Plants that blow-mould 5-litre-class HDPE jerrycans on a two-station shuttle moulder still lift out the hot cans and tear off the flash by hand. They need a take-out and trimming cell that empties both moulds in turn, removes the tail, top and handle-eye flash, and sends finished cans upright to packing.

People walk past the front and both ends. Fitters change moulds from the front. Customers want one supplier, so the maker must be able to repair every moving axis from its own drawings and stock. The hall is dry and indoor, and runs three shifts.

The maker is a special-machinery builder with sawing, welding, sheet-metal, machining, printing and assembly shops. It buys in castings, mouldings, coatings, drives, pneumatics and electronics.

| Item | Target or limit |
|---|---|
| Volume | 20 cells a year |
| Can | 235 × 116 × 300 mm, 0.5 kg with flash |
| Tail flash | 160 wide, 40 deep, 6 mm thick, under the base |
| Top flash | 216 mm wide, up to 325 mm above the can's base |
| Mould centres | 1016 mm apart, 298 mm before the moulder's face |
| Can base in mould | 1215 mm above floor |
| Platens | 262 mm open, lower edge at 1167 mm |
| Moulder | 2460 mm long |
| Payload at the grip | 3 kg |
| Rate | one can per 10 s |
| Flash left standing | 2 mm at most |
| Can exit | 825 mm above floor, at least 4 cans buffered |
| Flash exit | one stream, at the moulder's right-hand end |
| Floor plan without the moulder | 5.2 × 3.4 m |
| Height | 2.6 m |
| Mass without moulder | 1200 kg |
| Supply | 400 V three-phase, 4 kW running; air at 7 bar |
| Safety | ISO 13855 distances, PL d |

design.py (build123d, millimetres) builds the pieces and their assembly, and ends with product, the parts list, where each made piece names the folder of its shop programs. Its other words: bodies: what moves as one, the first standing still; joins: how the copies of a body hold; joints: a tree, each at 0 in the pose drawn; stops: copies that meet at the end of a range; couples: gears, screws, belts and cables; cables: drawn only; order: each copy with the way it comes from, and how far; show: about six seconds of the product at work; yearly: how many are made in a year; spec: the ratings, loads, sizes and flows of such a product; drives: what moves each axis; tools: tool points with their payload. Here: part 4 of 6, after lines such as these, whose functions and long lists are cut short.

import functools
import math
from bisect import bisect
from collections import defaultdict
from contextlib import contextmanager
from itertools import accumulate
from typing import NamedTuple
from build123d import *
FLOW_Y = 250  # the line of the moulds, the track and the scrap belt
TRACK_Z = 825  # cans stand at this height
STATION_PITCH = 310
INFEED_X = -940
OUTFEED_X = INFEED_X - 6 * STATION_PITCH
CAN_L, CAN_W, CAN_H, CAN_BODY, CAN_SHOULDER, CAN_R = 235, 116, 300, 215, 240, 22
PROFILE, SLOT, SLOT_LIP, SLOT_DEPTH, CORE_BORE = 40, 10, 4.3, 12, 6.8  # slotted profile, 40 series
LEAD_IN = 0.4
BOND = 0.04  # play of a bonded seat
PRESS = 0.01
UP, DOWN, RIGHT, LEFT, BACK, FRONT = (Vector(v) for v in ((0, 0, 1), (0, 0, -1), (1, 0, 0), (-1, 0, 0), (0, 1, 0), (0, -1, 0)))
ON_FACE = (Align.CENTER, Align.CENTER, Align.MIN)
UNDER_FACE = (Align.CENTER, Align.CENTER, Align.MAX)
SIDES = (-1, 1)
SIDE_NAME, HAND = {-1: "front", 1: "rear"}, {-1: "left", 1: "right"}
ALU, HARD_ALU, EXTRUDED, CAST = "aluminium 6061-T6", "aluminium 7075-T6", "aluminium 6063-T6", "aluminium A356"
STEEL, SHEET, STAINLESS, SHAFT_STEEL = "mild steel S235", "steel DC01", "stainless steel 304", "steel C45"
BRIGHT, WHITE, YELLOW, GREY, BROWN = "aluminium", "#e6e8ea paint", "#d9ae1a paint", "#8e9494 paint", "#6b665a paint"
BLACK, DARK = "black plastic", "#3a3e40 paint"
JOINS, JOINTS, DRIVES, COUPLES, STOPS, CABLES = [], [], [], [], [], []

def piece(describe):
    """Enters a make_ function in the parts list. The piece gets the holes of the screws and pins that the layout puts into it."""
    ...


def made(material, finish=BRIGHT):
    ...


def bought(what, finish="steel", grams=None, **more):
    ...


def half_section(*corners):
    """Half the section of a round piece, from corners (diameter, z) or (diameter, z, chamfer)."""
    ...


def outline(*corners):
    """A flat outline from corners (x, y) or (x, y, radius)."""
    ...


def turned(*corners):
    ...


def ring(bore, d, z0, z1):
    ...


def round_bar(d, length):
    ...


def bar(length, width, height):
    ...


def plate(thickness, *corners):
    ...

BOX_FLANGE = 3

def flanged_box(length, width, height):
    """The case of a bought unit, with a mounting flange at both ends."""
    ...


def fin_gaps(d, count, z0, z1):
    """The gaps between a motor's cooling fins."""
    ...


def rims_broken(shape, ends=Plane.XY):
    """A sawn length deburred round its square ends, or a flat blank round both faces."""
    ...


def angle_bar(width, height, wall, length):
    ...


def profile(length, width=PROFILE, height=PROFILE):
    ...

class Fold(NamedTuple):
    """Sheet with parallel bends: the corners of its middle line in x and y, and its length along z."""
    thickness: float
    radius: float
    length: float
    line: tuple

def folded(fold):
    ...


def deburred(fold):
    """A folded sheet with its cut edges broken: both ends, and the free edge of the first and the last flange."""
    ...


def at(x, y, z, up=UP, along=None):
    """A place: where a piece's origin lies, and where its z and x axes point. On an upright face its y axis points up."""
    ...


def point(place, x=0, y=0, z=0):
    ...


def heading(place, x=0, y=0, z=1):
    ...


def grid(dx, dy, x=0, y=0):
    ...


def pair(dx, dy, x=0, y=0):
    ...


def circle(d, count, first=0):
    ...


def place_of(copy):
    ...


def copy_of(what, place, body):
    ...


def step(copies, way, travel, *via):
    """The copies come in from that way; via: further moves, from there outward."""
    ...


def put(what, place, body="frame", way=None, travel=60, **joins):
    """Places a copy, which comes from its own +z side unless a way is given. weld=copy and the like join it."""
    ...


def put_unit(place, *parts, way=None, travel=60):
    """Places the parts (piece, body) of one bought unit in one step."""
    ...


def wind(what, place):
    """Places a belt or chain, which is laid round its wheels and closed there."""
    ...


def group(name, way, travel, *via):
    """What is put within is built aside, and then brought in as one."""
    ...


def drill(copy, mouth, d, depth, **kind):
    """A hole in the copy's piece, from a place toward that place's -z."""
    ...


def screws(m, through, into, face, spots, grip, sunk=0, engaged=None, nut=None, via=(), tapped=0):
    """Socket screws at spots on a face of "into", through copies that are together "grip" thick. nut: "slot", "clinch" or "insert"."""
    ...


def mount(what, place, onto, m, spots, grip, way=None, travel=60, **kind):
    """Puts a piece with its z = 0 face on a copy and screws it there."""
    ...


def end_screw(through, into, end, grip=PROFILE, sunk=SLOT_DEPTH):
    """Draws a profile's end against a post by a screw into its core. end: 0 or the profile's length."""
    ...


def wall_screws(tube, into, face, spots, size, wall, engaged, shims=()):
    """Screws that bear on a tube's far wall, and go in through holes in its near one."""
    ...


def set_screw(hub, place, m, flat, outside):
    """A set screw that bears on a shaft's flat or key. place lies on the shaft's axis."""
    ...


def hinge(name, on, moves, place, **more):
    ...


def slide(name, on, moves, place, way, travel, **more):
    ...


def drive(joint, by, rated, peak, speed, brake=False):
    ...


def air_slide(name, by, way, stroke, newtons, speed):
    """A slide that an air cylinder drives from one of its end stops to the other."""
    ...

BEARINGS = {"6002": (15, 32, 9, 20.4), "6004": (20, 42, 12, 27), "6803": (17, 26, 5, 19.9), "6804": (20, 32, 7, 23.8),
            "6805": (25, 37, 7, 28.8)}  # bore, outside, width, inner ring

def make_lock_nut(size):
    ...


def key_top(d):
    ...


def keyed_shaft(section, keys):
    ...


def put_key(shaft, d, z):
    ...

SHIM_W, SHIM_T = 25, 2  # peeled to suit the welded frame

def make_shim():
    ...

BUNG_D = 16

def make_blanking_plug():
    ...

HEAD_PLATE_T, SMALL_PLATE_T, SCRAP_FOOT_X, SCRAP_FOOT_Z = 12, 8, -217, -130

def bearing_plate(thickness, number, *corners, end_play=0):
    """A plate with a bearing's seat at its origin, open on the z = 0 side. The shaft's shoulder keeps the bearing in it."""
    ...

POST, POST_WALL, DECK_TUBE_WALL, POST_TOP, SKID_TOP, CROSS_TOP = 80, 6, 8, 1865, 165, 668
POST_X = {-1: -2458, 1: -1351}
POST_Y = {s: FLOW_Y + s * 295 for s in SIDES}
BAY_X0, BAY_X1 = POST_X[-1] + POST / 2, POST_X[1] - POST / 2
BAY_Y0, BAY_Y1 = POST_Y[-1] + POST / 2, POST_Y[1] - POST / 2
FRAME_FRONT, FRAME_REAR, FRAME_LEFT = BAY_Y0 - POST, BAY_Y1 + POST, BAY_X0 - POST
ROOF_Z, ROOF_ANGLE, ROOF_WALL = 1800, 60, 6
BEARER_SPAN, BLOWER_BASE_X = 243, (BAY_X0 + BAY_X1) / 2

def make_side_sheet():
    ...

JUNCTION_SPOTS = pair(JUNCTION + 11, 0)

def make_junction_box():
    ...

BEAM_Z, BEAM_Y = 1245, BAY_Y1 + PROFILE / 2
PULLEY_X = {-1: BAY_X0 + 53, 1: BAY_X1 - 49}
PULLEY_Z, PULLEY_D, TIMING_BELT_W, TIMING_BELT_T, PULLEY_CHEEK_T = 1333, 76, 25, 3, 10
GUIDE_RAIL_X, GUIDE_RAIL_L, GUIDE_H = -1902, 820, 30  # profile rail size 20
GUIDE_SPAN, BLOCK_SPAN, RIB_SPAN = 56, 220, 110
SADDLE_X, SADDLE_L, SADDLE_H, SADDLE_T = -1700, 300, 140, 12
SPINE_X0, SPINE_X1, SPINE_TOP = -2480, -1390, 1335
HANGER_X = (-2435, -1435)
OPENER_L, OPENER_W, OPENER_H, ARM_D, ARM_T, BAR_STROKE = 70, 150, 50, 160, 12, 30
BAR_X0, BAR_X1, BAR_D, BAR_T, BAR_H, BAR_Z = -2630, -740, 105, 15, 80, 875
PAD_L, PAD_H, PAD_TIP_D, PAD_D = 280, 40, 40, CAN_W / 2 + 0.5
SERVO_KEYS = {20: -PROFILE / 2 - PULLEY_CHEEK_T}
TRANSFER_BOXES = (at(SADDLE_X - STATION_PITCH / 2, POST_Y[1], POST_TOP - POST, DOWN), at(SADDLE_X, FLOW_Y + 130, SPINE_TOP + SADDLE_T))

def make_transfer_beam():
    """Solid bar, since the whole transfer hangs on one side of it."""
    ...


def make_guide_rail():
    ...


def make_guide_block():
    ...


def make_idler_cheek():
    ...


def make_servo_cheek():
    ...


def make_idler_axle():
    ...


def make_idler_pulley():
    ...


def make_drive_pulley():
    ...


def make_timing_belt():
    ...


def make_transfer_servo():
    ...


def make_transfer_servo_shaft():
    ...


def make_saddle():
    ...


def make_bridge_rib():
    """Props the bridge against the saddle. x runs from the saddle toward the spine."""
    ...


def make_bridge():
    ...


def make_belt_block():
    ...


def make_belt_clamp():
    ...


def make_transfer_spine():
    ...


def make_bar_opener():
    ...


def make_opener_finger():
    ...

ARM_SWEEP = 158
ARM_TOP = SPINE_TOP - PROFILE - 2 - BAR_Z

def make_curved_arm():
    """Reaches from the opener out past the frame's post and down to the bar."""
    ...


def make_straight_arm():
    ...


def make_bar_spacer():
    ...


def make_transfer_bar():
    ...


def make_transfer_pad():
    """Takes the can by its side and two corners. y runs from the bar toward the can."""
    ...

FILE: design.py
def build_transfer(frame):
    beam = put(make_transfer_beam, at(BAY_X0, BEAM_Y, BEAM_Z, RIGHT, UP), way=FRONT)
    shim = put(make_shim, at(BAY_X1 - SHIM_T, BEAM_Y, BEAM_Z, RIGHT), way=FRONT)
    for s, x, shims in ((-1, BAY_X0, []), (1, BAY_X1 - SHIM_T, [shim])):
        wall_screws(frame[s, 1], beam, at(x, BEAM_Y, BEAM_Z, RIGHT * s), pair(0, PROFILE), POST, POST_WALL, 20, shims)
    blocks = []
    for s in SIDES:
        rail_place = at(GUIDE_RAIL_X, BAY_Y1, BEAM_Z + s * GUIDE_SPAN / 2, FRONT)
        mount(make_guide_rail, rail_place, beam, 5, [(x, 0) for x in range(-390, 391, 60)], 17.5, sunk=8.5)
        blocks += [put(make_guide_block, rail_place * Pos(SADDLE_X - GUIDE_RAIL_X - e * BLOCK_SPAN / 2, 0), "transfer", LEFT, 800) for e in SIDES]

    def cheek_face(x, s, z):
        return at(x, BEAM_Y + s * PROFILE / 2, z, BACK * s, UP)

    cheek_z = BEAM_Z + 48
    cheeks = [mount(make_idler_cheek, cheek_face(PULLEY_X[1], s, cheek_z), beam, 8, pair(PROFILE, 24, BEAM_Z - cheek_z), PULLEY_CHEEK_T)
              for s in SIDES]
    idler_place, drive_place = (at(PULLEY_X[e], BEAM_Y, PULLEY_Z, BACK) for e in (1, -1))
    axle, idler = put_unit(idler_place, (make_idler_axle, "frame"), (make_idler_pulley, "transfer idler"), way=UP, travel=100)
    for s, cheek in zip(SIDES, cheeks):
        screws(8, cheek, axle, cheek_face(PULLEY_X[1], s, PULLEY_Z), [(0, 0)], PULLEY_CHEEK_T, engaged=8)
    with group("transfer drive", BACK, 80):
        servo_cheek = put(make_servo_cheek, cheek_face(PULLEY_X[-1], 1, cheek_z))
        servo_place = drive_place * Pos(0, 0, PROFILE / 2 + PULLEY_CHEEK_T)
        drill(servo_cheek, servo_place, 24, PULLEY_CHEEK_T)
        servo, shaft = put_unit(servo_place, (make_transfer_servo, "frame"), (make_transfer_servo_shaft, "transfer pulley"))
        screws(5, servo_cheek, servo, servo_place * Rot(180, 0, 0), circle(70, 4, 45), PULLEY_CHEEK_T, sunk=5.2, engaged=12)
        put_key(shaft, 20, SERVO_KEYS[20])
        wheel = put(make_drive_pulley, drive_place, "transfer pulley", FRONT)
        set_screw(wheel, drive_place, 8, key_top(20), PULLEY_D / 2)
    screws(8, servo_cheek, beam, cheek_face(PULLEY_X[-1], 1, BEAM_Z), pair(PROFILE, 36), PULLEY_CHEEK_T)

    saddle_y = BAY_Y1 - GUIDE_H
    rib_y, ribs = saddle_y - SADDLE_T, {}
    with group("saddle", FRONT, 60):
        saddle = put(make_saddle, at(SADDLE_X, saddle_y, SPINE_TOP - SADDLE_H / 2, FRONT), "transfer")
        for x, _ in pair(RIB_SPAN, 0, SADDLE_X):
            ribs[x] = put(make_bridge_rib, at(x + SADDLE_T / 2, rib_y, SPINE_TOP, LEFT), "transfer", FRONT)
            screws(6, saddle, ribs[x], at(x, rib_y, SPINE_TOP - 65, BACK), pair(0, 100), SADDLE_T, sunk=6.2)
    for block in blocks:
        screws(5, saddle, block, place_of(block) * Pos(0, 0, GUIDE_H), grid(36, 32), SADDLE_T, engaged=6)
    spine_z, fingers = SPINE_TOP - PROFILE, defaultdict(list)
    with group("transfer carriage", UP, 150, FRONT * 60, LEFT * 1300):
        spine = put(make_transfer_spine, at(SPINE_X0, FLOW_Y, SPINE_TOP - PROFILE / 2, RIGHT), "transfer")
        bridge = mount(make_bridge, at(SADDLE_X, FLOW_Y, SPINE_TOP), spine, 8, grid(SADDLE_L - 50, PROFILE), SADDLE_T, nut="slot")
        for x in HANGER_X:
            place = at(x, FLOW_Y, spine_z, DOWN)
            opener = copy_of(make_bar_opener, place, "transfer")
            for s in SIDES:
                fingers[s].append(copy_of(make_opener_finger, place * Rot(0, 0, 0 if s < 0 else 180), SIDE_NAME[s] + " bar"))
            step([opener, *(f[-1] for f in fingers.values())], DOWN, 30)
            screws(5, opener, spine, place, pair(OPENER_L + 10, PROFILE), 6, nut="slot")
    screws(6, bridge, saddle, at(SADDLE_X, saddle_y - SADDLE_T / 2, SPINE_TOP), [(x, 0) for x in (-110, -25, 25, 110)], SADDLE_T)
    for x, rib in ribs.items():
        screws(6, bridge, rib, at(x, rib_y, SPINE_TOP), [(0, -y) for y in (40, 90, 140)], SADDLE_T)
    for place, host in zip(TRANSFER_BOXES, (frame["top", 1], bridge)):
        mount(make_junction_box, place, host, 4, JUNCTION_SPOTS, BOX_FLANGE, engaged=7)
    belt_z, clamp_x = PULLEY_Z + PULLEY_D / 2, SADDLE_X + 95
    block = put(make_belt_block, at(clamp_x - 50, BEAM_Y, (belt_z + SPINE_TOP + SADDLE_T) / 2, RIGHT, UP), "transfer", UP)
    belt = wind(make_timing_belt, at(0, BEAM_Y + TIMING_BELT_W / 2, PULLEY_Z, FRONT))
    clamp = put(make_belt_clamp, at(clamp_x, BEAM_Y, belt_z + TIMING_BELT_T), "transfer")
    screws(5, [clamp, block], bridge, at(clamp_x, BEAM_Y, SPINE_TOP + SADDLE_T), grid(70, 36), belt_z + TIMING_BELT_T + 10 - SPINE_TOP - SADDLE_T,
           tapped=SADDLE_T)

    for s in SIDES:
        body, out = SIDE_NAME[s] + " bar", BACK * s

        def bar_face(x, d, z=BAR_Z, along=RIGHT):
            return at(x, FLOW_Y + s * d, z, out, along)

        arms = [put(make_straight_arm, bar_face(HANGER_X[0], ARM_D, BAR_Z + (ARM_TOP - BAR_H / 2) / 2, UP), body, travel=20),
                put(make_curved_arm, at(HANGER_X[1], FLOW_Y + s * (ARM_D + ARM_T / 2) + ARM_T / 2, BAR_Z, FRONT), body, out, 20)]
        for x, arm, finger in zip(HANGER_X, arms, fingers[s]):
            screws(6, arm, finger, bar_face(x, ARM_D, spine_z - 25), pair(40, 0), ARM_T, engaged=8)
        feet = (HANGER_X[0], HANGER_X[1] + ARM_SWEEP)
        with group(body, RIGHT, 20):
            transfer_bar = put(make_transfer_bar, bar_face((BAR_X0 + BAR_X1) / 2, BAR_D), body)
            for k in range(6):
                x = INFEED_X - k * STATION_PITCH
                pad = put(make_transfer_pad, at(x, FLOW_Y + s * BAR_D, BAR_Z - PAD_H / 2, UP, LEFT * s), body, -out)
                screws(6, transfer_bar, pad, bar_face(x, BAR_D), pair(200, 0), BAR_T, sunk=7, engaged=17)
        for x, arm in zip(feet, arms):
            spacer = put(make_bar_spacer, bar_face(x, BAR_D + BAR_T), body, UP, 90)
            screws(8, [arm, spacer], transfer_bar, bar_face(x, BAR_D + BAR_T), pair(0, 50), ARM_D + ARM_T - BAR_D - BAR_T, engaged=BAR_T)
        air_slide(body, (opener, finger), out, BAR_STROKE, 175, 200)
    slide("transfer", "frame", "transfer", place_of(blocks[0]), LEFT, (0, STATION_PITCH), after={"front bar": BAR_STROKE, "rear bar": BAR_STROKE})
    hinge("transfer pulley", "frame", "transfer pulley", drive_place)
    hinge("transfer idler", "frame", "transfer idler", idler_place)
    COUPLES.append({"follows": "transfer pulley", "drive": "transfer", "ratio": -360 / (math.pi * PULLEY_D), "between": [wheel, clamp], "belt": belt})
    COUPLES.append({"follows": "transfer idler", "drive": "transfer pulley", "between": [idler, wheel], "belt": belt})
    drive("transfer", (servo, shaft), 300, 500, 500, brake=True)


# ---------------------------------------------------------------- the cooling blower on the roof; origin on its shaft, over its pedestal
BLOWER_Z, PEDESTAL_L, PEDESTAL_W, SCROLL_X, SCROLL_W, OUTLET_Y, INLET_D = 2086, 193, 234, -195, 140, -163, 110
BLOWER = "centrifugal blower 400 V 0.75 kW on its pedestal, with a forked inlet"


@bought(BLOWER, "#d4d6d9 paint", 16000)
def make_blower_case():
    foot, wall = ROOF_Z + ROOF_WALL - BLOWER_Z, 4

    def scroll(inset):
        spiral = [(r - inset) * Vector(1, 0).rotate(Axis.Z, a) for a, r in ((150, 150), (90, 165), (0, 190), (-90, 220), (-140, 228), (-180, 228))]
        with BuildPart() as body:
            with BuildSketch(Plane.YZ.offset(SCROLL_X)):
                with BuildLine():
                    Spline(*spiral)
                    Line(spiral[-1], spiral[0])
                make_face()
            extrude(amount=SCROLL_W / 2 - inset, both=True)
        return body.part

    with BuildPart() as case:
        add(scroll(0))
        with Locations((SCROLL_X, OUTLET_Y, 0)):
            add(turned((0, -90), (60, -90), (SCROLL_W + 4, -20), (SCROLL_W + 4, 180), (160, 180), (160, 188), (SCROLL_W + 4, 188),
                       (SCROLL_W + 4, 213, 2), (0, 213)))
        add(scroll(wall), mode=Mode.SUBTRACT)
        with Locations((SCROLL_X, OUTLET_Y, -15)):
            Cylinder(SCROLL_W / 2 - wall - 1, 230, align=ON_FACE, mode=Mode.SUBTRACT)
        add(at(SCROLL_X, 0, 0, LEFT) * round_bar(INLET_D - 6, SCROLL_W), mode=Mode.SUBTRACT)
        with Locations((0, 0, foot)):
            Box(PEDESTAL_L, PEDESTAL_W + 50, 5, align=ON_FACE)
            Box(PEDESTAL_L, PEDESTAL_W, -96 - foot, align=ON_FACE)
            Box(PEDESTAL_L - 2 * wall, PEDESTAL_W - 2 * wall, -100 - foot, align=ON_FACE, mode=Mode.SUBTRACT)
        extrude(Plane.YZ.offset(-PEDESTAL_L / 2) * outline((-117, -160), (117, -160), (117, 0), (60, 100), (-60, 100), (-117, 0)),
                -PEDESTAL_L / 2 - SCROLL_X - SCROLL_W / 2, dir=LEFT)
    return case.part


@bought(BLOWER, "#1f3238 paint", 12000)
def make_blower_motor():
    with BuildPart() as motor:
        axis = at(-PEDESTAL_L / 2, 0, 0, RIGHT)
        add(axis * turned((0, 0), (150, 0, 6), (150, 245), (158, 245), (158, 290, 12), (0, 290)))
        add(axis * fin_gaps(150, 30, 20, 225), mode=Mode.SUBTRACT)
        with Locations((5, 0, -96)):
            Box(150, 130, 8, align=ON_FACE)
            Box(130, 80, 40, align=ON_FACE)
    return motor.part


@bought(BLOWER, "chrome", 2000)
def make_blower_inlet():
    def branches(d):
        with BuildPart() as pipes:
            for s, shrink in ((-1, 0), (1, 1)):
                with BuildLine() as path:
                    FilletPolyline((-60, 0), (-190, s * 110), (-320, s * 110), radius=100)
                with BuildSketch(Plane(path.line @ 0, z_dir=path.line % 0)):
                    Circle((d - 12 - shrink) / 2)
                sweep(path=path.line)
            add(at(0, 0, 0, LEFT) * turned((0, 0), (d, 0), (d, 100 + d / 2 - INLET_D / 2, 8), (0, 100 + d / 2 - INLET_D / 2)))
        return pipes.part

    with BuildPart() as inlet:
        add(branches(INLET_D))
        add(branches(INLET_D - 6), mode=Mode.SUBTRACT)
    return inlet.part


def build_blower(frame):
    place = at(BLOWER_BASE_X, FLOW_Y, BLOWER_Z)
    case = copy_of(make_blower_case, place, "frame")
    step([case, copy_of(make_blower_motor, place, "frame"), copy_of(make_blower_inlet, place * Pos(SCROLL_X - SCROLL_W / 2, 0), "frame")], UP, 100)
    for s, bearer in zip(SIDES, frame["bearers"]):
        screws(6, case, bearer, at(BLOWER_BASE_X + s * 82, FLOW_Y, ROOF_Z + ROOF_WALL), pair(0, PEDESTAL_W + 26), 5, engaged=9)


# ---------------------------------------------------------------- enclosure, doors and guard frames of slotted profile
CASE_X = {-1: -2490, 1: -1424}
CASE_FRONT, CASE_REAR, CASE_Z0, CASE_Z1 = -593, -310, 645, 1788
CASE_W, CASE_H = CASE_X[1] - CASE_X[-1], CASE_Z1 - CASE_Z0
SIDE_RAIL_L = CASE_REAR - CASE_FRONT - 2 * PROFILE
RAIL_DROP = 16  # where two rails meet one post, the second lies lower, so that their screws pass
DOOR_GAP, DOOR_SPLIT, DOOR_SWING = 3, -1910, {-1: 127, 1: 103}
DOOR_W = {"left": DOOR_SPLIT - CASE_X[-1] - 2 * PROFILE - 5, "right": CASE_X[1] - DOOR_SPLIT - 2 * PROFILE - 5}
DOOR_H = CASE_H - PROFILE - DOOR_GAP
PANE_T, PANE_IN, TAPE_W = 6, 11.8, 9
HINGE_Z, HINGE_H, HINGE_T, HINGE_OUT = (800, 1660), 80, 5, 8
HANDLE_Z, HANDLE_L = 1212, 140
WING_GUARD_X, WING_GUARD_Z0, WING_GUARD_Z1, WING_GUARD_MID = -2988, 765, 1782, 1155  # its sill lies a finger's gap under the transfer bars
CAN_EXIT_X = OUTFEED_X + 95
REAR_GUARD_Z0, REAR_GUARD_Z1, REAR_GUARD_D = 800, POST_TOP, 195
BRACKET_T, BRACKET_W = 8, 70
CASE_BRACKET = Fold(BRACKET_T, 10, BRACKET_W, ((310, BRACKET_T / 2), (BRACKET_T / 2, BRACKET_T / 2), (BRACKET_T / 2, 75)))
FILLER_T = 2
FILLER = Fold(FILLER_T, 2, CASE_H - 15, ((CASE_X[1] + FILLER_T / 2, CASE_REAR - 38), (CASE_X[1] + FILLER_T / 2, CASE_REAR + 10),
                                         (BAY_X1 + POST + FILLER_T / 2, FRAME_FRONT - 54), (BAY_X1 + POST + FILLER_T / 2, FRAME_FRONT + 55)))
LEFT_FILLER = Fold(FILLER_T, 2, CASE_H - 6, ((CASE_X[-1] - FILLER_T / 2, CASE_REAR - 38), (CASE_X[-1] - FILLER_T / 2, FRAME_FRONT - FILLER_T / 2),
                                             (BAY_X0 - 8, FRAME_FRONT - FILLER_T / 2)))
DOOR_HINGE = "die-cast hinge 80 x 80"


@made(EXTRUDED)
def make_corner_post(side):
    return rims_broken(profile(CASE_H))


@made(EXTRUDED)
def make_door_post():
    return rims_broken(profile(CASE_H))


@made(EXTRUDED)
def make_side_rail():
    return profile(SIDE_RAIL_L)


@made(EXTRUDED)
def make_header():
    return profile(CASE_W - 4 * PROFILE)


@made(EXTRUDED)
def make_back_rail():
    return profile(CASE_W - 2 * PROFILE)


@made(EXTRUDED)
def make_hinge_stile():
    return rims_broken(profile(DOOR_H))


@made(EXTRUDED)
def make_handle_stile(door):
    return rims_broken(profile(DOOR_H))


@made(EXTRUDED)
def make_door_rail(door):
    return profile(DOOR_W[door] - 2 * PROFILE)


def pane(width, height):
    """Fills a frame of that size, and stands in its slots."""
    return bar(height - 2 * (PROFILE - PANE_IN), width - 2 * (PROFILE - PANE_IN), PANE_T)


@made("PC", "clear")
def make_side_pane():
    return pane(CASE_REAR - CASE_FRONT, CASE_H)


@made("PC", "clear")
def make_door_pane(door):
    return pane(DOOR_W[door], DOOR_H)


@made("PC", "clear")
def make_rear_pane():
    return bar(POST_X[1] - POST_X[-1] + PROFILE, REAR_GUARD_Z1 - REAR_GUARD_Z0, PANE_T)


@bought("self-adhesive glazing tape 9 x 4 x 1000", "#c9cdd0 rubber", 20, material="rubber EPDM")
def make_glazing_tape():
    return bar(1000, TAPE_W, SLOT - PANE_T)


def hinge_leaf(knuckles, reach):
    with BuildPart() as leaf:
        with Locations((reach * 24, 0, -HINGE_OUT)):
            Box(32, HINGE_H, HINGE_T, align=ON_FACE)
        for y, length in knuckles:
            with Locations((reach * 6, y, -HINGE_OUT)):
                Box(12, length, HINGE_T, align=ON_FACE)
            with Locations((0, y)):
                Cylinder(7, length, rotation=(90, 0, 0))
        Cylinder(3 if reach > 0 else 3.05, HINGE_H, rotation=(90, 0, 0), mode=Mode.ADD if reach > 0 else Mode.SUBTRACT)
    return leaf.part


@bought(DOOR_HINGE, BRIGHT, 70)
def make_hinge_fixed_leaf():
    return hinge_leaf([(s * 28, 24) for s in SIDES], 1)


@bought(DOOR_HINGE, BRIGHT, 55)
def make_hinge_door_leaf():
    return hinge_leaf([(0, 31.8)], -1)


@bought("bow handle 140 x 45, M6", BRIGHT, 90)
def make_door_handle():
    with BuildPart() as handle:
        with BuildLine(Plane.YZ) as path:
            FilletPolyline((-HANDLE_L / 2, 0), (-HANDLE_L / 2, 45), (HANDLE_L / 2, 45), (HANDLE_L / 2, 0), radius=20)
        with BuildSketch():
            with Locations((0, -HANDLE_L / 2)):
                Circle(7)
        sweep(path=path.line)
    return handle.part


@bought("two-channel coded safety switch with a holding magnet, 24 V", "#c9cdd0 plastic", 90)
def make_door_switch():
    return bar(36, 80, 20)


@bought("coded target with a steel keeper, for a 10 mm slot", "zinc steel", 25)
def make_door_keeper():
    return bar(SLOT - 0.2, 40, SLOT_DEPTH)


@made(STEEL, "#c8cacc paint")
def make_case_bracket():
    return deburred(CASE_BRACKET)


@made(STAINLESS, "#7d776c stainless steel")
def make_filler_sheet():
    return deburred(FILLER)


@made(STAINLESS, "stainless steel")
def make_left_filler_sheet():
    return deburred(LEFT_FILLER)


@made("PC", "clear")
def make_wing_pane(side):
    """Closes the wing guard; the front one leaves only the cans' way out. The origin is the lower left corner of the frame"""
    width, height = FRAME_REAR - FRAME_FRONT if side == "end" else FRAME_LEFT - WING_GUARD_X, WING_GUARD_Z1 - WING_GUARD_Z0
    exit_x, exit_z = CAN_EXIT_X - WING_GUARD_X, WING_GUARD_MID - WING_GUARD_Z0
    foot = [(0, exit_z), (exit_x, exit_z, 10), (exit_x, 0)] if side == "front" else [(0, 0)]
    return plate(PANE_T, *foot, (width, 0), (width, height), (0, height))


@made(EXTRUDED)
def make_wing_guard_post(side):
    return rims_broken(profile(WING_GUARD_Z1 - WING_GUARD_Z0))


@made(EXTRUDED)
def make_wing_guard_arm():
    return profile(FRAME_LEFT - WING_GUARD_X - PROFILE)


@made(EXTRUDED)
def make_wing_guard_rail():
    return profile(FRAME_REAR - FRAME_FRONT - 2 * PROFILE)


@made(EXTRUDED)
def make_rear_guard_post():
    return rims_broken(profile(REAR_GUARD_Z1 - REAR_GUARD_Z0))


@made(EXTRUDED)
def make_rear_guard_rail():
    return profile(POST_X[1] - POST_X[-1] - PROFILE)


@made(EXTRUDED)
def make_rear_guard_mullion():
    return profile(REAR_GUARD_Z1 - REAR_GUARD_Z0 - 2 * PROFILE)


@made(EXTRUDED)
def make_rear_guard_strut():
    return profile(REAR_GUARD_D - 2 * PROFILE)


def put_frame(stiles, rail, corner, across, width, height, body="frame", glass=None, mullions=(), sill=True):
    """An upright frame of two stiles with two rails between them. corner: the foot of the first stile's centre line."""
    span, half, normal = width - 2 * PROFILE, PROFILE / 2, across.cross(UP)
    first = put(stiles[0], at(*corner, UP, across), body)
    rails = [put(rail, at(*(corner + across * half + UP * z), across), body) for z in (half, height - half)[not sill:]]
    for member in rails:
        end_screw(first, member, 0)
    for offset in mullions:
        mullion = put(make_rear_guard_mullion, at(*(corner + across * offset + UP * PROFILE)), body, normal)
        end_screw(rails[0], mullion, 0)
        end_screw(rails[1], mullion, height - 2 * PROFILE)
    if glass:
        middle = corner + across * (width - PROFILE) / 2 + UP * (height / 2 + PANE_IN - SLOT_DEPTH) - normal * SLOT / 2
        place = at(*middle, normal, UP)
        with group(f"pane in {first}", across, width):
            sheet = put(glass, place, body)
            for s in SIDES:
                put(make_glazing_tape, place * Pos(0, s * (span + TAPE_W) / 2, PANE_T), body, glue=sheet)
    second = put(stiles[1], at(*(corner + across * (width - PROFILE)), UP, -across), body, across)
    for member in rails:
        end_screw(second, member, span)
    return (first, second), rails


def build_enclosure(frame):
    half, posts = PROFILE / 2, {}
    with group("enclosure", FRONT, 500):
        door_posts = {}
        for s, x in CASE_X.items():
            door_posts[s] = put(make_door_post, at(x - s * 3 * half, CASE_FRONT + half, CASE_Z0, UP, RIGHT * s), way=RIGHT * s)
            if s < 0:
                header = put(make_header, at(x + 2 * PROFILE, CASE_FRONT + half, CASE_Z1 - half, RIGHT))
            end_screw(door_posts[s], header, (CASE_W - 4 * PROFILE) * (s > 0))
        for s, x in CASE_X.items():
            with group(f"enclosure side {len(posts) + 1}", RIGHT * s, 60):
                posts[s], side_rails = put_frame([make_corner_post.named(SIDE_NAME[t]) for t in SIDES], make_side_rail,
                                                 Vector(x - s * half, CASE_FRONT + half, CASE_Z0), BACK, CASE_REAR - CASE_FRONT, CASE_H, glass=make_side_pane)
            face = at(x - s * PROFILE, CASE_FRONT + half, CASE_Z0 + CASE_H / 2, RIGHT * s)
            screws(8, posts[s][0], door_posts[s], face, pair(0, CASE_H - 400), PROFILE, sunk=SLOT_DEPTH + 3, nut="slot")
            if s < 0:
                left_rails = side_rails
                back_rails = [put(make_back_rail, at(x + PROFILE, CASE_REAR - half, z, RIGHT)) for z in (CASE_Z1 - half - RAIL_DROP, CASE_Z1 - 240)]
            for rail in back_rails:
                end_screw(posts[s][1], rail, (CASE_W - 2 * PROFILE) * (s > 0))
    for up, z, rail in zip(SIDES, (CASE_Z0, CASE_Z1), left_rails):
        x = CASE_X[-1] + half
        bracket = put(make_case_bracket, at(x + up * BRACKET_W / 2, FRAME_FRONT, z, LEFT * up, FRONT), way=LEFT, travel=90)
        screws(8, bracket, rail, at(x, CASE_REAR - 62, z, UP * up), [(0, 0)], BRACKET_T, nut="slot")
        screws(6, bracket, frame[-1, -1], at(x, FRAME_FRONT, z + up * 52, FRONT), pair(0, 20), BRACKET_T, engaged=8)
    filler = put(make_filler_sheet, at(0, 0, CASE_Z1 - FILLER.length), way=RIGHT, travel=30)
    rows = [(0, CASE_Z1 - FILLER.length / 2 + k * 480) for k in (-1, 0, 1)]
    screws(5, filler, posts[1][1], at(CASE_X[1], CASE_REAR - half, 0, RIGHT), rows, FILLER_T, nut="slot")
    screws(5, filler, frame[1, -1], at(BAY_X1 + POST, POST_Y[-1], 0, RIGHT), rows, FILLER_T, engaged=8)
    filler = put(make_left_filler_sheet, at(0, 0, CASE_Z0 + (CASE_H - LEFT_FILLER.length) / 2), way=LEFT, travel=80)
    screws(5, filler, posts[-1][1], at(CASE_X[-1], CASE_REAR - half, 0, LEFT), rows, FILLER_T, nut="slot")
    screws(5, filler, frame[-1, -1], at(BAY_X0 - 22, FRAME_FRONT, 0, FRONT), rows, FILLER_T, engaged=8, via=[UP * 40, RIGHT * 40 + FRONT * 100, UP * 1100])

    for s, door in HAND.items():
        body, edge = door + " door", CASE_X[s] - s * (2 * PROFILE + DOOR_GAP)
        handle_x = edge - s * (DOOR_W[door] - half)
        switch = mount(make_door_switch, at(handle_x, CASE_FRONT + PROFILE, CASE_Z1 - 44, BACK), header, 5, [(0, 24)], 20, sunk=6, nut="slot")
        with group(body, FRONT, 80):
            stiles, _ = put_frame([make_hinge_stile, make_handle_stile.named(door)], make_door_rail.named(door),
                                  Vector(edge - s * half, CASE_FRONT + half, CASE_Z0), LEFT * s, DOOR_W[door], DOOR_H, body, make_door_pane.named(door))
            handle = put(make_door_handle, at(handle_x, CASE_FRONT, HANDLE_Z, FRONT), body)
            screws(6, stiles[1], handle, at(handle_x, CASE_FRONT, HANDLE_Z, BACK), pair(0, HANDLE_L), PROFILE, sunk=SLOT_DEPTH)
            mount(make_door_keeper, at(handle_x, CASE_FRONT + PROFILE - SLOT_DEPTH, CASE_Z1 - 73, BACK), stiles[1], 4, [(0, -12)], SLOT_DEPTH,
                  sunk=4.2, engaged=4.5)
        for z in HINGE_Z:
            pivot = at(edge + s * DOOR_GAP / 2, CASE_FRONT - HINGE_OUT, z, FRONT, RIGHT * s)
            leaves = put_unit(pivot, (make_hinge_fixed_leaf, "frame"), (make_hinge_door_leaf, body))
            for reach, leaf, host in zip((1, -1), leaves, (door_posts[s], stiles[0])):
                screws(6, leaf, host, pivot * Pos(0, 0, -HINGE_OUT), pair(0, 50, reach * (half + DOOR_GAP / 2)), HINGE_T, nut="slot")
        hinge(body, "frame", body, at(*pivot.position, UP * s), range=[0, DOOR_SWING[s]], holds_by="hand")
        STOPS.append({"joint": body, "at": 0, "between": [stiles[1], switch]})
    return posts[1][0], door_posts[1]


def build_guard_frames(frame):
    half, arm_l = PROFILE / 2, FRAME_LEFT - WING_GUARD_X - PROFILE
    with group("wing guard", LEFT, 200):
        posts, _ = put_frame([make_wing_guard_post.named(SIDE_NAME[s]) for s in SIDES], make_wing_guard_rail,
                             Vector(WING_GUARD_X + half, FRAME_FRONT + half, WING_GUARD_Z0), BACK, FRAME_REAR - FRAME_FRONT, WING_GUARD_Z1 - WING_GUARD_Z0)
        arms = []
        for s, post in zip(SIDES, posts):
            for z in (WING_GUARD_MID + half, WING_GUARD_Z1 - half - RAIL_DROP):
                arms.append((s, put(make_wing_guard_arm, at(WING_GUARD_X + PROFILE, place_of(post).position.Y, z, RIGHT))))
                end_screw(post, arms[-1][1], 0)
    for s, arm in arms:
        wall_screws(frame[-1, s], arm, place_of(arm) * Pos(0, 0, arm_l), [(0, 0)], POST, POST_WALL, 20)

    width, height, strut_l = POST_X[1] - POST_X[-1] + PROFILE, REAR_GUARD_Z1 - REAR_GUARD_Z0, REAR_GUARD_D - 2 * PROFILE
    with group("rear guard", BACK, 300):
        stiles = [make_rear_guard_post] * 2
        inner, _ = put_frame(stiles, make_rear_guard_rail, Vector(POST_X[-1], FRAME_REAR + half, REAR_GUARD_Z0), RIGHT, width, height,
                             sill=False)
        struts = []
        for post in inner:
            for z in (REAR_GUARD_Z0 + half + RAIL_DROP, REAR_GUARD_Z1 - half - RAIL_DROP):
                struts.append(put(make_rear_guard_strut, at(place_of(post).position.X, FRAME_REAR + PROFILE, z, BACK)))
                end_screw(post, struts[-1], 0)
        with group("rear guard screen", BACK, 60):
            outer, _ = put_frame(stiles, make_rear_guard_rail, Vector(POST_X[-1], FRAME_REAR + REAR_GUARD_D - half, REAR_GUARD_Z0), RIGHT,
                                 width, height, mullions=(160, 660))
        for k, strut in enumerate(struts):
            end_screw(outer[k // 2], strut, strut_l)
    for s, post in zip(SIDES, inner):
        screws(6, post, frame[s, 1], at(POST_X[s], FRAME_REAR, REAR_GUARD_Z0 + height / 2, BACK), pair(0, height - 400), PROFILE, sunk=SLOT_DEPTH, engaged=12)
    pane_place = at(sum(POST_X.values()) / 2, FRAME_REAR + REAR_GUARD_D, REAR_GUARD_Z0 + height / 2, BACK)
    rear_pane = put(make_rear_pane, pane_place)
    for s, post in zip(SIDES, outer):
        screws(6, rear_pane, post, pane_place, [(s * (PROFILE - width) / 2, k * 440) for k in (-1, 0, 1)], PANE_T, nut="slot")
    sheet_place = at(BAY_X1 + POST, FLOW_Y, CROSS_TOP - 162, RIGHT)
    sheet = put(make_side_sheet, sheet_place, travel=20)
    for s in SIDES:
        screws(5, sheet, frame[1, s], sheet_place, pair(0, 200, s * (BAY_Y1 + 18 - FLOW_Y)), 1.5, engaged=9)
    return posts, arms


def glaze_wing_guard(posts, arms):
    half, rows = PROFILE / 2, [(0, WING_GUARD_Z0 + z) for z in (90, 500, 910)]
    end_pane = put(make_wing_pane.named("end"), at(WING_GUARD_X, FRAME_REAR, WING_GUARD_Z0, LEFT))
    for s, post, corner in zip(SIDES, posts, ((WING_GUARD_X, FRAME_FRONT), (FRAME_LEFT, FRAME_REAR))):
        screws(6, end_pane, post, at(WING_GUARD_X, place_of(post).position.Y, 0, LEFT), rows, PANE_T, nut="slot")
        sheet = copy_of(make_wing_pane.named(SIDE_NAME[s]), at(*corner, WING_GUARD_Z0, BACK * s), "frame")
        step([sheet], BACK * s, 30, LEFT * 20, UP * 1100)
        for arm in (arm for side, arm in arms if side == s):
            middle = at((WING_GUARD_X + FRAME_LEFT) / 2, corner[1], place_of(arm).position.Z, BACK * s)
            screws(6, sheet, arm, middle, pair(330, 0), PANE_T, nut="slot")
    screws(6, sheet, post, at(WING_GUARD_X + half, FRAME_REAR, 0, BACK), rows[:1], PANE_T, nut="slot")


# ---------------------------------------------------------------- operator panel
PANEL_W, PANEL_H, PANEL_D, PANEL_LEAN, PANEL_T = 314, 255, 85, 25, 1.5
PANEL_X, PANEL_Y, PANEL_Z = -1264, -703, 1279
PANEL_PLACE = at(PANEL_X, PANEL_Y, PANEL_Z, FRONT.rotate(Axis.X, -PANEL_LEAN), RIGHT)
PANEL_ARM_X1, PANEL_ARM_Z, SWIVEL_H, YOKE_T, YOKE_H = -1075, 1019, 26, 10, 215
SCREEN_AT, SCREEN_W, SCREEN_H, STOP_AT = (-35, 35), 200, 146, (112, 40)
SPARE_HOLE_AT = (0, -100)
PANEL_GLAND = (-60, 0)
PANEL_FACE = Fold(PANEL_T, 2, PANEL_W, ((-PANEL_H / 2, PANEL_D), (-PANEL_H / 2, PANEL_T / 2), (PANEL_H / 2, PANEL_T / 2), (PANEL_H / 2, PANEL_D)))
PANEL_BACK = Fold(PANEL_T, 2, PANEL_H - PANEL_T, tuple((s * (PANEL_W - PANEL_T) / 2, d) for s, d in
                                                       ((-1, 3.5), (-1, PANEL_D - PANEL_T / 2), (1, PANEL_D - PANEL_T / 2), (1, 3.5))))


@made(EXTRUDED)
def make_panel_arm():
    return rims_broken(profile(PANEL_ARM_X1 - CASE_X[1] + 2 * PROFILE))


@made(ALU)
def make_panel_swivel():
    return round_bar(PROFILE, SWIVEL_H)


@made(EXTRUDED)
def make_panel_yoke():
    return profile(PANEL_W)


@made(ALU)
def make_yoke_cheek():
    return bar(YOKE_H, 70, YOKE_T)


@made(SHEET, "#87837a paint")
def make_panel_face():
    """x runs up the face, z from its right edge."""
    with BuildPart() as face:
        add(deburred(PANEL_FACE))
        with BuildSketch(Plane.ZX):
            with Locations((PANEL_W / 2 - SCREEN_AT[0], SCREEN_AT[1])):
                Rectangle(SCREEN_W - 28, SCREEN_H - 12)
            with Locations((PANEL_W / 2 - STOP_AT[0], STOP_AT[1])):
                Circle(11.2)
        extrude(amount=PANEL_T, mode=Mode.SUBTRACT)
    return face.part


@made(SHEET, "#87837a paint")
def make_panel_back():
    return deburred(PANEL_BACK)


@made(STEEL, "#87837a paint")
def make_panel_batten():
    return bar(PANEL_W - 40, 15, 8)


@bought("7 inch touch panel, 24 V 8 W", "#45484c plastic", 700)
def make_touch_panel():
    with BuildPart() as panel:
        Box(SCREEN_W, SCREEN_H, 8, align=ON_FACE)
        chamfer(panel.edges().group_by(Axis.Z)[-1], 3)
        Box(SCREEN_W - 29, SCREEN_H - 13, 35, align=UNDER_FACE)
        for z, width, height in ((5, 154, 96), (7, SCREEN_W - 24, SCREEN_H - 30)):
            with Locations((0, 0, z)):
                Box(width, height, 3, align=ON_FACE, mode=Mode.SUBTRACT)
    return panel.part


@bought("7 inch touch panel, 24 V 8 W", "#d3dccd plastic", 50)
def make_touch_glass():
    with BuildPart() as glass:
        with Locations((0, 0, 5)):
            Box(154, 96, 1.5, align=ON_FACE)
    return glass.part


@bought("emergency stop button 22 mm, two break contacts, 24 V", "#d01818 plastic", 45,
        threads=[{"male": True, "d": 22, "pitch": 1.5, "from": [0, 0, 0], "to": [0, 0, -14]}])
def make_stop_button():
    return turned((0, -45), (20, -45), (20, -14), (22, -14), (22, 0), (30, 0), (30, 6), (18, 6), (18, 12), (32, 12), (32, 24, 5), (0, 24))


STOP_STATION_L, STOP_STATION_H = 70, 36
STOP_STATION_SPOTS = pair(STOP_STATION_L + 11, 0)


@bought("emergency stop station for 40 mm profile, two break contacts, 24 V", "#d01818 plastic", 110)
def make_stop_station():
    with BuildPart() as station:
        add(flanged_box(STOP_STATION_L, PROFILE, STOP_STATION_H))
        with Locations((0, 0, STOP_STATION_H)):
            add(turned((0, 0), (18, 0), (18, 8), (32, 8), (32, 20, 5), (0, 20)))
    return station.part


@bought("reset station for 40 mm profile, one make contact, 24 V", BLACK, 90)
def make_reset_station():
    with BuildPart() as station:
        add(flanged_box(STOP_STATION_L, PROFILE, STOP_STATION_H))
        Cylinder(14, STOP_STATION_H + 8, align=ON_FACE)
    return station.part


@bought("ring nut M22 x 1.5", BLACK, 3, threads=[{"male": False, "d": 22, "pitch": 1.5, "from": [0, 0, 0], "to": [0, 0, -7]}])
def make_stop_button_nut():
    return ring(22, 30, -7, 0)


@bought("rubber grommet for a 24 mm hole", "black rubber", 2, material="rubber EPDM")
def make_grommet():
    return turned((19, 2), (28, 2, 1), (28, 0), (24, 0), (24, -PANEL_T), (26, -PANEL_T), (26, -PANEL_T - 2, 1), (19, -PANEL_T - 2))


def build_panel(posts):
    y = CASE_FRONT - PROFILE / 2
    arm = put(make_panel_arm, at(CASE_X[1] - 2 * PROFILE, y, PANEL_ARM_Z, RIGHT), way=FRONT)
    for post in posts:
        screws(8, arm, post, at(place_of(post).position.X, CASE_FRONT, PANEL_ARM_Z, FRONT), [(0, 0)], PROFILE, sunk=SLOT_DEPTH + 3, nut="slot")
    pivot = at(PANEL_X, y, PANEL_ARM_Z + PROFILE / 2)
    yoke_z = PANEL_ARM_Z + PROFILE + SWIVEL_H
    swivel = put(make_panel_swivel, pivot)
    yoke = put(make_panel_yoke, at(PANEL_X - PANEL_W / 2, y, yoke_z, RIGHT), way=UP)
    screws(8, [yoke, swivel], arm, pivot, [(0, 0)], PROFILE + SWIVEL_H, sunk=SLOT_DEPTH, nut="slot")
    with group("panel box", UP, 200):
        back = put(make_panel_back, PANEL_PLACE * at(0, -PANEL_BACK.length / 2, 0, BACK, RIGHT))
        gland = PANEL_PLACE * Pos(*PANEL_GLAND, PANEL_T - PANEL_D)
        drill(back, gland, 24, PANEL_T)
        put(make_grommet, gland, travel=20)
        battens = [put(make_panel_batten, PANEL_PLACE * at(0, s * PANEL_BACK.length / 2, PANEL_T + 7.5 - PANEL_D, FRONT * s), way=heading(PANEL_PLACE),
                       travel=100, weld=back) for s in SIDES]
        with group("panel front", heading(PANEL_PLACE), 100):
            face = put(make_panel_face, PANEL_PLACE * at(PANEL_W / 2, 0, 0, LEFT, BACK))
            screen, glass = put_unit(PANEL_PLACE * Pos(*SCREEN_AT), (make_touch_panel, "frame"), (make_touch_glass, "frame"))
            JOINS.append([glass, screen, "glue"])
            screws(3, face, screen, place_of(screen) * Rot(180, 0, 0), grid(SCREEN_W - 16, SCREEN_H - 30), PANEL_T, engaged=4.5)
            drill(face, PANEL_PLACE * Pos(*SPARE_HOLE_AT), BUNG_D, PANEL_T)
            put(make_blanking_plug, PANEL_PLACE * Pos(*SPARE_HOLE_AT), travel=20, press=face)
            put(make_stop_button, PANEL_PLACE * Pos(*STOP_AT))
            put(make_stop_button_nut, PANEL_PLACE * Pos(*STOP_AT, -PANEL_T), way=-heading(PANEL_PLACE))
        for batten in battens:
            screws(4, face, batten, place_of(batten) * Rot(180, 0, 0), pair(220, 0), PANEL_T)
    for s in SIDES:
        x = PANEL_X + s * PANEL_W / 2
        cheek = put(make_yoke_cheek, at(x - YOKE_T * (s < 0), CASE_FRONT - 35, yoke_z + (YOKE_H - PROFILE) / 2, RIGHT, UP), way=RIGHT * s)
        end_screw(cheek, yoke, PANEL_W * (s > 0), grip=YOKE_T, sunk=0)
        screws(5, cheek, back, at(x, CASE_FRONT - 58, yoke_z + 163, RIGHT * s), pair(0, 36), YOKE_T, nut="clinch", engaged=6)


# ---------------------------------------------------------------- control cabinet
CABINET_X, CABINET_W, CABINET_D, CABINET_Z0, CABINET_H, CABINET_T = -1875, 750, 325, 60, 580, 1.5
ISLAND_X, MAIN_SWITCH_X, LUG_L, LUG_T, EARTH_D = -1700, -1490, 16, 1, 4
CABINET_LIP, BACK_PLATE_T, VENT_Y, VENT_Z, VENT_D = 26, 6, -155, (140, 440), 100

CABINET = Fold(CABINET_T, 2, CABINET_H, tuple((s * (CABINET_W - CABINET_T) / 2, y) for s, y in
                                              ((-1, 4 - CABINET_D), (-1, -CABINET_T / 2), (1, -CABINET_T / 2), (1, 4 - CABINET_D))))
COVER_PLAY, COVER_SEAL_W = 1.5, 20  # all round; a rubber strip fills it at the sides
CABINET_COVER = Fold(CABINET_T, 2, CABINET_H - 2 * COVER_PLAY, tuple((s * ((CABINET_W + CABINET_T) / 2 + COVER_PLAY), y - CABINET_D) for s, y in
                                                                     ((-1, CABINET_LIP), (-1, CABINET_T / 2), (1, CABINET_T / 2), (1, CABINET_LIP))))
ENTRY_X, ENTRY_Z, ENTRY_L, ENTRY_H, ENTRY_T, ENTRY_PITCH, EARTH_GROMMET = 0, 350, 474, 30, 11, 22, 7
ENTRY_CABLES = dict(enumerate((6, 4, 5, 3.5, 3.5, 10, 7, 7, 7, 9, 7, 7, 4, 7, 4, 12, 7, 4, 6, 4, 6), -10))  # each grommet, and the cable that it grips
DUMP_VALVE_X, REAR_STOP_Z = -1880, 730
# What the cabinet holds: rating, width, height, depth, grams, and place on the mounting plate
CONTROLS = {
    "arm": ("six-axis arm controller with CAN master, safe stop input, 25 A electronic fuse and brake chopper, 48 V 45 A peak", 200, 140, 200, 4500, (-220, 480)),
    "supply 48": ("power supply 400 V to 48 V, 2400 W", 110, 125, 200, 3400, (-205, 200)),
    "puller": ("two-channel DC power stage with current limits, 24 V, 6 A each", 56, 100, 90, 250, (-315, 200)),
    "supply 24": ("power supply 230 V to 24 V, 480 W", 60, 125, 130, 1100, (-95, 200)),
    "plc": ("PLC, 24 V, 24 inputs, 16 outputs, Ethernet", 130, 100, 80, 600, (-10, 480)),
    "safety": ("safety relay with five two-channel inputs, a monitored two-button reset and two 25 A contactors, 24 V", 110, 100, 115, 1100, (150, 480)),
    "servo": ("servo drive 230 V 400 W with safe torque off", 50, 150, 150, 1000, (252, 480)),
    "starters": ("three motor starters with overload trips, 400 V 4 A", 135, 120, 100, 1300, (60, 200)),
    "mains": ("16 A fuses with neutral and earth terminals, 400 V", 110, 110, 85, 700, (222, 200)),
}


@made(SHEET, BROWN)
def make_cabinet_shell():
    with BuildPart() as shell:
        add(folded(CABINET))
        with Locations(*((CABINET_W / 2, VENT_Y, z) for z in VENT_Z)):
            Cylinder(VENT_D / 2, 10, rotation=(0, 90, 0), mode=Mode.SUBTRACT)
        with Locations((ENTRY_X, 0, ENTRY_Z - CABINET_Z0)):
            Box(ENTRY_L, 10, ENTRY_H, mode=Mode.SUBTRACT)
    return shell.part


@made(SHEET, BROWN)
def make_cabinet_end():
    return rims_broken(plate(CABINET_T, *((x, y, 3) for x, y in grid(CABINET_W, CABINET_D, 0, -CABINET_D / 2))))


@made(SHEET, BROWN)
def make_cabinet_cover():
    return deburred(CABINET_COVER)


@bought("self-adhesive sponge rubber strip 20 x 2", "black rubber", 10, material="rubber EPDM")
def make_cover_seal():
    return bar(COVER_SEAL_W, CABINET_COVER.length, COVER_PLAY)


@made("aluminium 5052-H32")
def make_mounting_plate():
    with BuildPart() as mounting_plate:
        Box(CABINET_W - 40, CABINET_H - 12, BACK_PLATE_T, align=ON_FACE)
        with Locations((ENTRY_X, ENTRY_Z - CABINET_Z0 - CABINET_H / 2)):
            Box(ENTRY_L, ENTRY_H, BACK_PLATE_T, align=ON_FACE, mode=Mode.SUBTRACT)
    return mounting_plate.part


@piece(lambda name, unit: {"bought": CONTROLS[unit][0], "finish": "#b8bcc0 plastic", "grams": CONTROLS[unit][4]})
def make_control_unit(unit):
    return flanged_box(*CONTROLS[unit][1:4])


@bought("cable entry frame with rubber grommets and strain relief", BLACK, 130)
def make_cable_entry():
    with BuildPart() as entry:
        Box(ENTRY_L + 40, ENTRY_H + 14, ENTRY_T, align=ON_FACE)
        for hole, d in ENTRY_CABLES.items():
            with Locations((hole * ENTRY_PITCH, 0)):
                Cylinder(d / 2, ENTRY_T, align=ON_FACE, mode=Mode.SUBTRACT)
    return entry.part


@bought("filter fan 120 mm, 24 V 5 W, with its louvred guard", BROWN, 320)
def make_filter_fan():
    with BuildPart() as fan:
        Box(120, 120, 40, align=ON_FACE)
        Cylinder(VENT_D / 2, 40, align=ON_FACE, mode=Mode.SUBTRACT)
        with Locations(*((0, 11 * k, 10) for k in range(-4, 5))):
            Box(VENT_D + 2, 1.5, 14, rotation=(-35, 0, 0))
    return fan.part


@bought("two-channel monitored dump valve, exhausting without power, 24 V, with soft start and filter regulator, G1/2", "#b8bcc0 plastic", 1400)
def make_dump_valve():
    return flanged_box(80, 70, 90)


@bought("valve island, four 5/2 valves and 16 switch inputs, 24 V", "#b8bcc0 plastic", 1500)
def make_valve_island():
    return flanged_box(200, 70, 80)


@bought("enclosed lockable main switch, four poles, 400 V 25 A", "#b8bcc0 plastic", 350)
def make_main_switch():
    with BuildPart() as switch:
        add(flanged_box(80, 70, 70))
        Box(12, 50, 90, align=ON_FACE)
    return switch.part


@bought("STUD M5x12", BROWN)
def make_earth_stud():
    return turned((0, 0), (5, 0), (5, 12, 0.6), (0, 12))


@bought("toothed earthing ring lug M5, 4 mm2", "zinc steel", 2)
def make_earth_lug():
    with BuildPart() as lug:
        Cylinder(4.5, LUG_T, align=ON_FACE)
        with Locations((LUG_L, 0)):
            for length, height in ((LUG_L, LUG_T), (LUG_L / 2, EARTH_D + LUG_T)):
                Box(length, EARTH_D + LUG_T, height, align=(Align.MAX, Align.CENTER, Align.MIN))
    return lug.part


def put_earth_stud(sheet, place):
    """A flush stud in a sheet, with the earth wire's lug under a nut on the inside."""
    inside = place * Pos(0, 0, CABINET_T)
    drill(sheet, inside, 5, CABINET_T)
    put(make_earth_stud, place, way=-heading(place), press=sheet)
    put(make_earth_lug, inside)
    put(make_lock_nut.named("M5"), inside * Pos(0, 0, LUG_T))


def build_cabinet(frame):
    place, wall_y = at(CABINET_X, FRAME_FRONT, CABINET_Z0), FRAME_FRONT - CABINET_T
    with group("cabinet", FRONT, 400):  # seam welded
        shell = put(make_cabinet_shell, place)
        put_earth_stud(shell, at(CABINET_X - CABINET_W / 2, FRAME_FRONT - 200, ENTRY_Z, RIGHT))
        put(make_cabinet_end, place * Pos(0, 0, CABINET_H), weld=shell)
        put(make_cabinet_end, place * Pos(0, 0, -CABINET_T), way=DOWN, weld=shell)
    mounting_plate = put(make_mounting_plate, at(CABINET_X, wall_y, CABINET_Z0 + CABINET_H / 2, FRONT), travel=CABINET_D + 20)
    for level, z in (("low", SKID_TOP - 60), ("deck", CROSS_TOP - 60)):
        screws(6, [mounting_plate, shell], frame[level, -1], at(CABINET_X, FRAME_FRONT, z, FRONT), pair(600, 0), CABINET_T + BACK_PLATE_T, engaged=8)
    for z in VENT_Z:  # the lower fan blows in, the upper one out
        vent = point(place, CABINET_W / 2 - CABINET_T, VENT_Y, z)
        screws(4, shell, put(make_filter_fan, at(*vent, LEFT)), at(*vent, RIGHT), pair(105, 105), CABINET_T)
    face = at(CABINET_X, wall_y - BACK_PLATE_T, 0, FRONT)
    mount(make_cable_entry, face * Pos(ENTRY_X, ENTRY_Z), mounting_plate, 4, pair(ENTRY_L + 22, 0), ENTRY_T, engaged=BACK_PLATE_T - 0.5,
          tapped=BACK_PLATE_T)
    for unit, (_, width, *_, spot) in CONTROLS.items():
        mount(make_control_unit.named(unit), face * Pos(*spot), mounting_plate, 4, pair(width + 11, 0), BOX_FLANGE, travel=CABINET_D, engaged=BACK_PLATE_T - 0.5)
    sides = [at(CABINET_X + s * CABINET_W / 2, FRAME_FRONT - CABINET_D + 16, CABINET_Z0 + CABINET_H / 2, RIGHT * s) for s in SIDES]
    seals = [put(make_cover_seal, side, travel=20, glue=shell) for side in sides]
    with group("cabinet cover", FRONT, 60):
        cover = put(make_cabinet_cover, place * Pos(0, 0, COVER_PLAY))
        put_earth_stud(cover, at(CABINET_X + 100, FRAME_FRONT - CABINET_D, ENTRY_Z, BACK, RIGHT))
    for side, seal in zip(sides, seals):
        screws(5, [cover, seal], shell, side, pair(0, 440), CABINET_T + COVER_PLAY, nut="clinch", engaged=7)
    mount(make_dump_valve, at(DUMP_VALVE_X, FRAME_REAR, CROSS_TOP - POST / 2, BACK), frame["deck", 1], 5, pair(91, 0), BOX_FLANGE, engaged=7)
    mount(make_stop_station, at(POST_X[1], FRAME_REAR, REAR_STOP_Z, BACK, UP), frame[1, 1], 5, STOP_STATION_SPOTS, BOX_FLANGE, engaged=7)
    mount(make_valve_island, at(ISLAND_X, FRAME_REAR, CROSS_TOP - POST / 2, BACK), frame["deck", 1], 5, pair(211, 0), BOX_FLANGE, engaged=7)
    mount(make_main_switch, at(MAIN_SWITCH_X, FRAME_REAR, CROSS_TOP - POST / 2, BACK), frame["deck", 1], 5, pair(91, 0), BOX_FLANGE, engaged=7)
    lug_place = at(CABINET_X + ENTRY_X + EARTH_GROMMET * ENTRY_PITCH, BAY_Y0, CROSS_TOP - POST / 2, BACK, DOWN)
    mount(make_earth_lug, lug_place, frame["deck", -1], 5, [(0, 0)], LUG_T, engaged=9)


# ---------------------------------------------------------------- outfeed conveyor; u runs along +y from the drive shaft
OUT_DRIVE_Y, OUT_L, OUT_W, OUT_H, CHAIN_W, CHAIN_T = -2067, 2490, 110, 80, 101.6, 7
STRIP_T, CHAIN_PLAY, SHOE_U, SHOE_R = 4, 1.2, 140, 60  # the chain's plastic track, and the shoe that lifts its return run
SPROCKET_R, SPROCKET_W, OUT_IDLER_R = 73, 60, OUT_H / 2 + STRIP_T
OUT_TOP = TRACK_Z - CHAIN_T - STRIP_T
SHOE_TOP = SPROCKET_R - 2 * OUT_IDLER_R - CHAIN_T
BEARING_FLOAT, OUTFEED_STOP_Y, RESET_AT = 1, -1540, (-108, 24)
OUT_BEAM_U0, OUT_BEAM_U1, OUT_CHEEK_T = 150, OUT_L - 50, 15
LEG_Y, LEG_H, LEG_PLATE_T = -1750, 520, 5
GUIDE_Y0, GUIDE_Y1, GUIDE_RAIL_Z, SIDE_GUIDE_X = -2100, 30, (870, 930), CAN_W / 2 + 4
GUIDE_BRACKET_Y = {-1: (-1640, -370), 1: (-1640, -220)}
# Cans land across the chain and swing about the right guide's rubber noses. Their far corner needs 205, and the flare stands 235 off
FLARE_Y, FLARE_ANGLE, FLARE_L, FLARE_R, SIDE_GUIDE_H, SIDE_GUIDE_T, NOSE_WALL = -320, 20, 220, 60, 15, 8, 3
OUTFEED_CANS, OUTFEED_CAN_Y, OUTFEED_CAN_PITCH = 5, -1960, 453
LEG_PLATE = Fold(LEG_PLATE_T, 8, 120, ((PROFILE + LEG_PLATE_T / 2, LEG_H - 90), (PROFILE + LEG_PLATE_T / 2, LEG_H + 10),
                                       ((OUT_W + LEG_PLATE_T) / 2, LEG_H + 80), ((OUT_W + LEG_PLATE_T) / 2, OUT_TOP - 42)))
OUT_SPAN = FRAME_LEFT - OUTFEED_X - OUT_W / 2
OUT_BRACKET = Fold(6, 8, 60, ((3, 90), (3, 0), (OUT_SPAN - 3, 0), (OUT_SPAN - 3, 90)))
OUT_SHAFT_END = OUT_W / 2 + OUT_CHEEK_T + 50
OUT_SHAFT_KEYS = {18: OUT_SHAFT_END - 25, 25: 0}
OUT_MOTOR = "worm gear motor 400 V 0.25 kW, 40:1, keyed hollow shaft 18"
OUT_IDLER = "chain idler wheel 88 on ball bearings, with its axle"


@made(EXTRUDED)
def make_outfeed_beam():
    return profile(OUT_BEAM_U1 - OUT_BEAM_U0, OUT_W, OUT_H)


def chain_strip(*edge):
    """An extruded strip whose foot runs in a slot of the beam. x runs from the beam's middle, y from its face."""
    slot = PROFILE / 2
    foot = [(4.8, 0), (4.8, -SLOT_LIP - 0.2), (7, -SLOT_LIP - 0.2), (7, -8), (4.8, -SLOT_DEPTH)]
    return plate(OUT_BEAM_U1 - OUT_BEAM_U0, (slot - 10, 0), *((slot - u, v) for u, v in foot), *((slot + u, v) for u, v in foot[::-1]),
                 (OUT_W / 2, 0), *edge, (slot - 10, edge[-1][1]))


@bought("UHMW-PE wear strip with a guide lip, for a 10 mm slot", "white plastic", 720, material="HDPE")
def make_wear_strip():
    lip, top = CHAIN_W / 2 + CHAIN_PLAY, STRIP_T + CHAIN_T - 1
    return chain_strip((OUT_W / 2, top), (lip, top), (lip, STRIP_T))


@bought("UHMW-PE return rail for flat-top chain, for a 10 mm slot", "white plastic", 770, material="HDPE")
def make_return_rail():
    wall, ledge = CHAIN_W / 2 + CHAIN_PLAY, STRIP_T + CHAIN_T
    return chain_strip((OUT_W / 2, ledge + 3), (wall - 12, ledge + 3), (wall - 12, ledge), (wall, ledge), (wall, STRIP_T - 1.5))


@bought("UHMW-PE return shoe, radius 60, 110 wide", BLACK, 110, material="HDPE")
def make_return_shoe():
    with BuildPart() as shoe:
        with BuildSketch():
            with Locations((0, -SHOE_R)):
                Circle(SHOE_R)
            with Locations((-13, 0)):
                Rectangle(42, 52, mode=Mode.INTERSECT)
        extrude(amount=OUT_W / 2, both=True)
    return shoe.part


@made(EXTRUDED)
def make_outfeed_leg():
    return profile(LEG_H, 2 * PROFILE, 2 * PROFILE)


@made(EXTRUDED)
def make_floor_cleat():
    return angle_bar(80, 80, 8, 80)


@made("aluminium 5052-H32")
def make_leg_plate():
    return deburred(LEG_PLATE)


@made(STEEL, GREY)
def make_outfeed_bracket():
    return folded(OUT_BRACKET)


@made(ALU, "#1c1d1f paint")
def make_drive_cheek(hand):
    s, r = 1 if hand == "right" else -1, SPROCKET_R + CHAIN_T - 2
    return bearing_plate(OUT_CHEEK_T, "6004", (-s * r, -r, r - 4), (s * 60, -r, 60), (s * 250, -12), (s * 250, r), (-s * r, r, r - 4),
                         end_play=BEARING_FLOAT * (s < 0))


@made("PETG", BLACK)
def make_shaft_cover():
    r = SPROCKET_R + CHAIN_T - 2
    with BuildPart() as cover:
        Cylinder(r, 55, align=ON_FACE)
        chamfer(cover.edges().sort_by(Axis.Z)[-1], 4)
        Cylinder(r - 3, 51, align=ON_FACE, mode=Mode.SUBTRACT)
        with Locations(*circle(100, 3)):
            Cylinder(8, 52, align=ON_FACE)
    return cover.part


@made(ALU)
def make_outfeed_idler_cheek():
    return bar(200, 70, SMALL_PLATE_T)


def outfeed_shaft_section():
    half, journal, body, end = OUT_W / 2, BEARINGS["6004"][0] + PRESS, 25 - BOND, 18 - BOND
    return half_section((0, -half - 12), (journal, -half - 12, LEAD_IN), (journal, -half), (body, -half), (body, half, LEAD_IN), (journal, half),
                        (journal, half + OUT_CHEEK_T, LEAD_IN), (end, half + OUT_CHEEK_T), (end, OUT_SHAFT_END, LEAD_IN), (0, OUT_SHAFT_END))


@made(SHAFT_STEEL, "steel")
def make_outfeed_shaft():
    return keyed_shaft(outfeed_shaft_section(), OUT_SHAFT_KEYS)
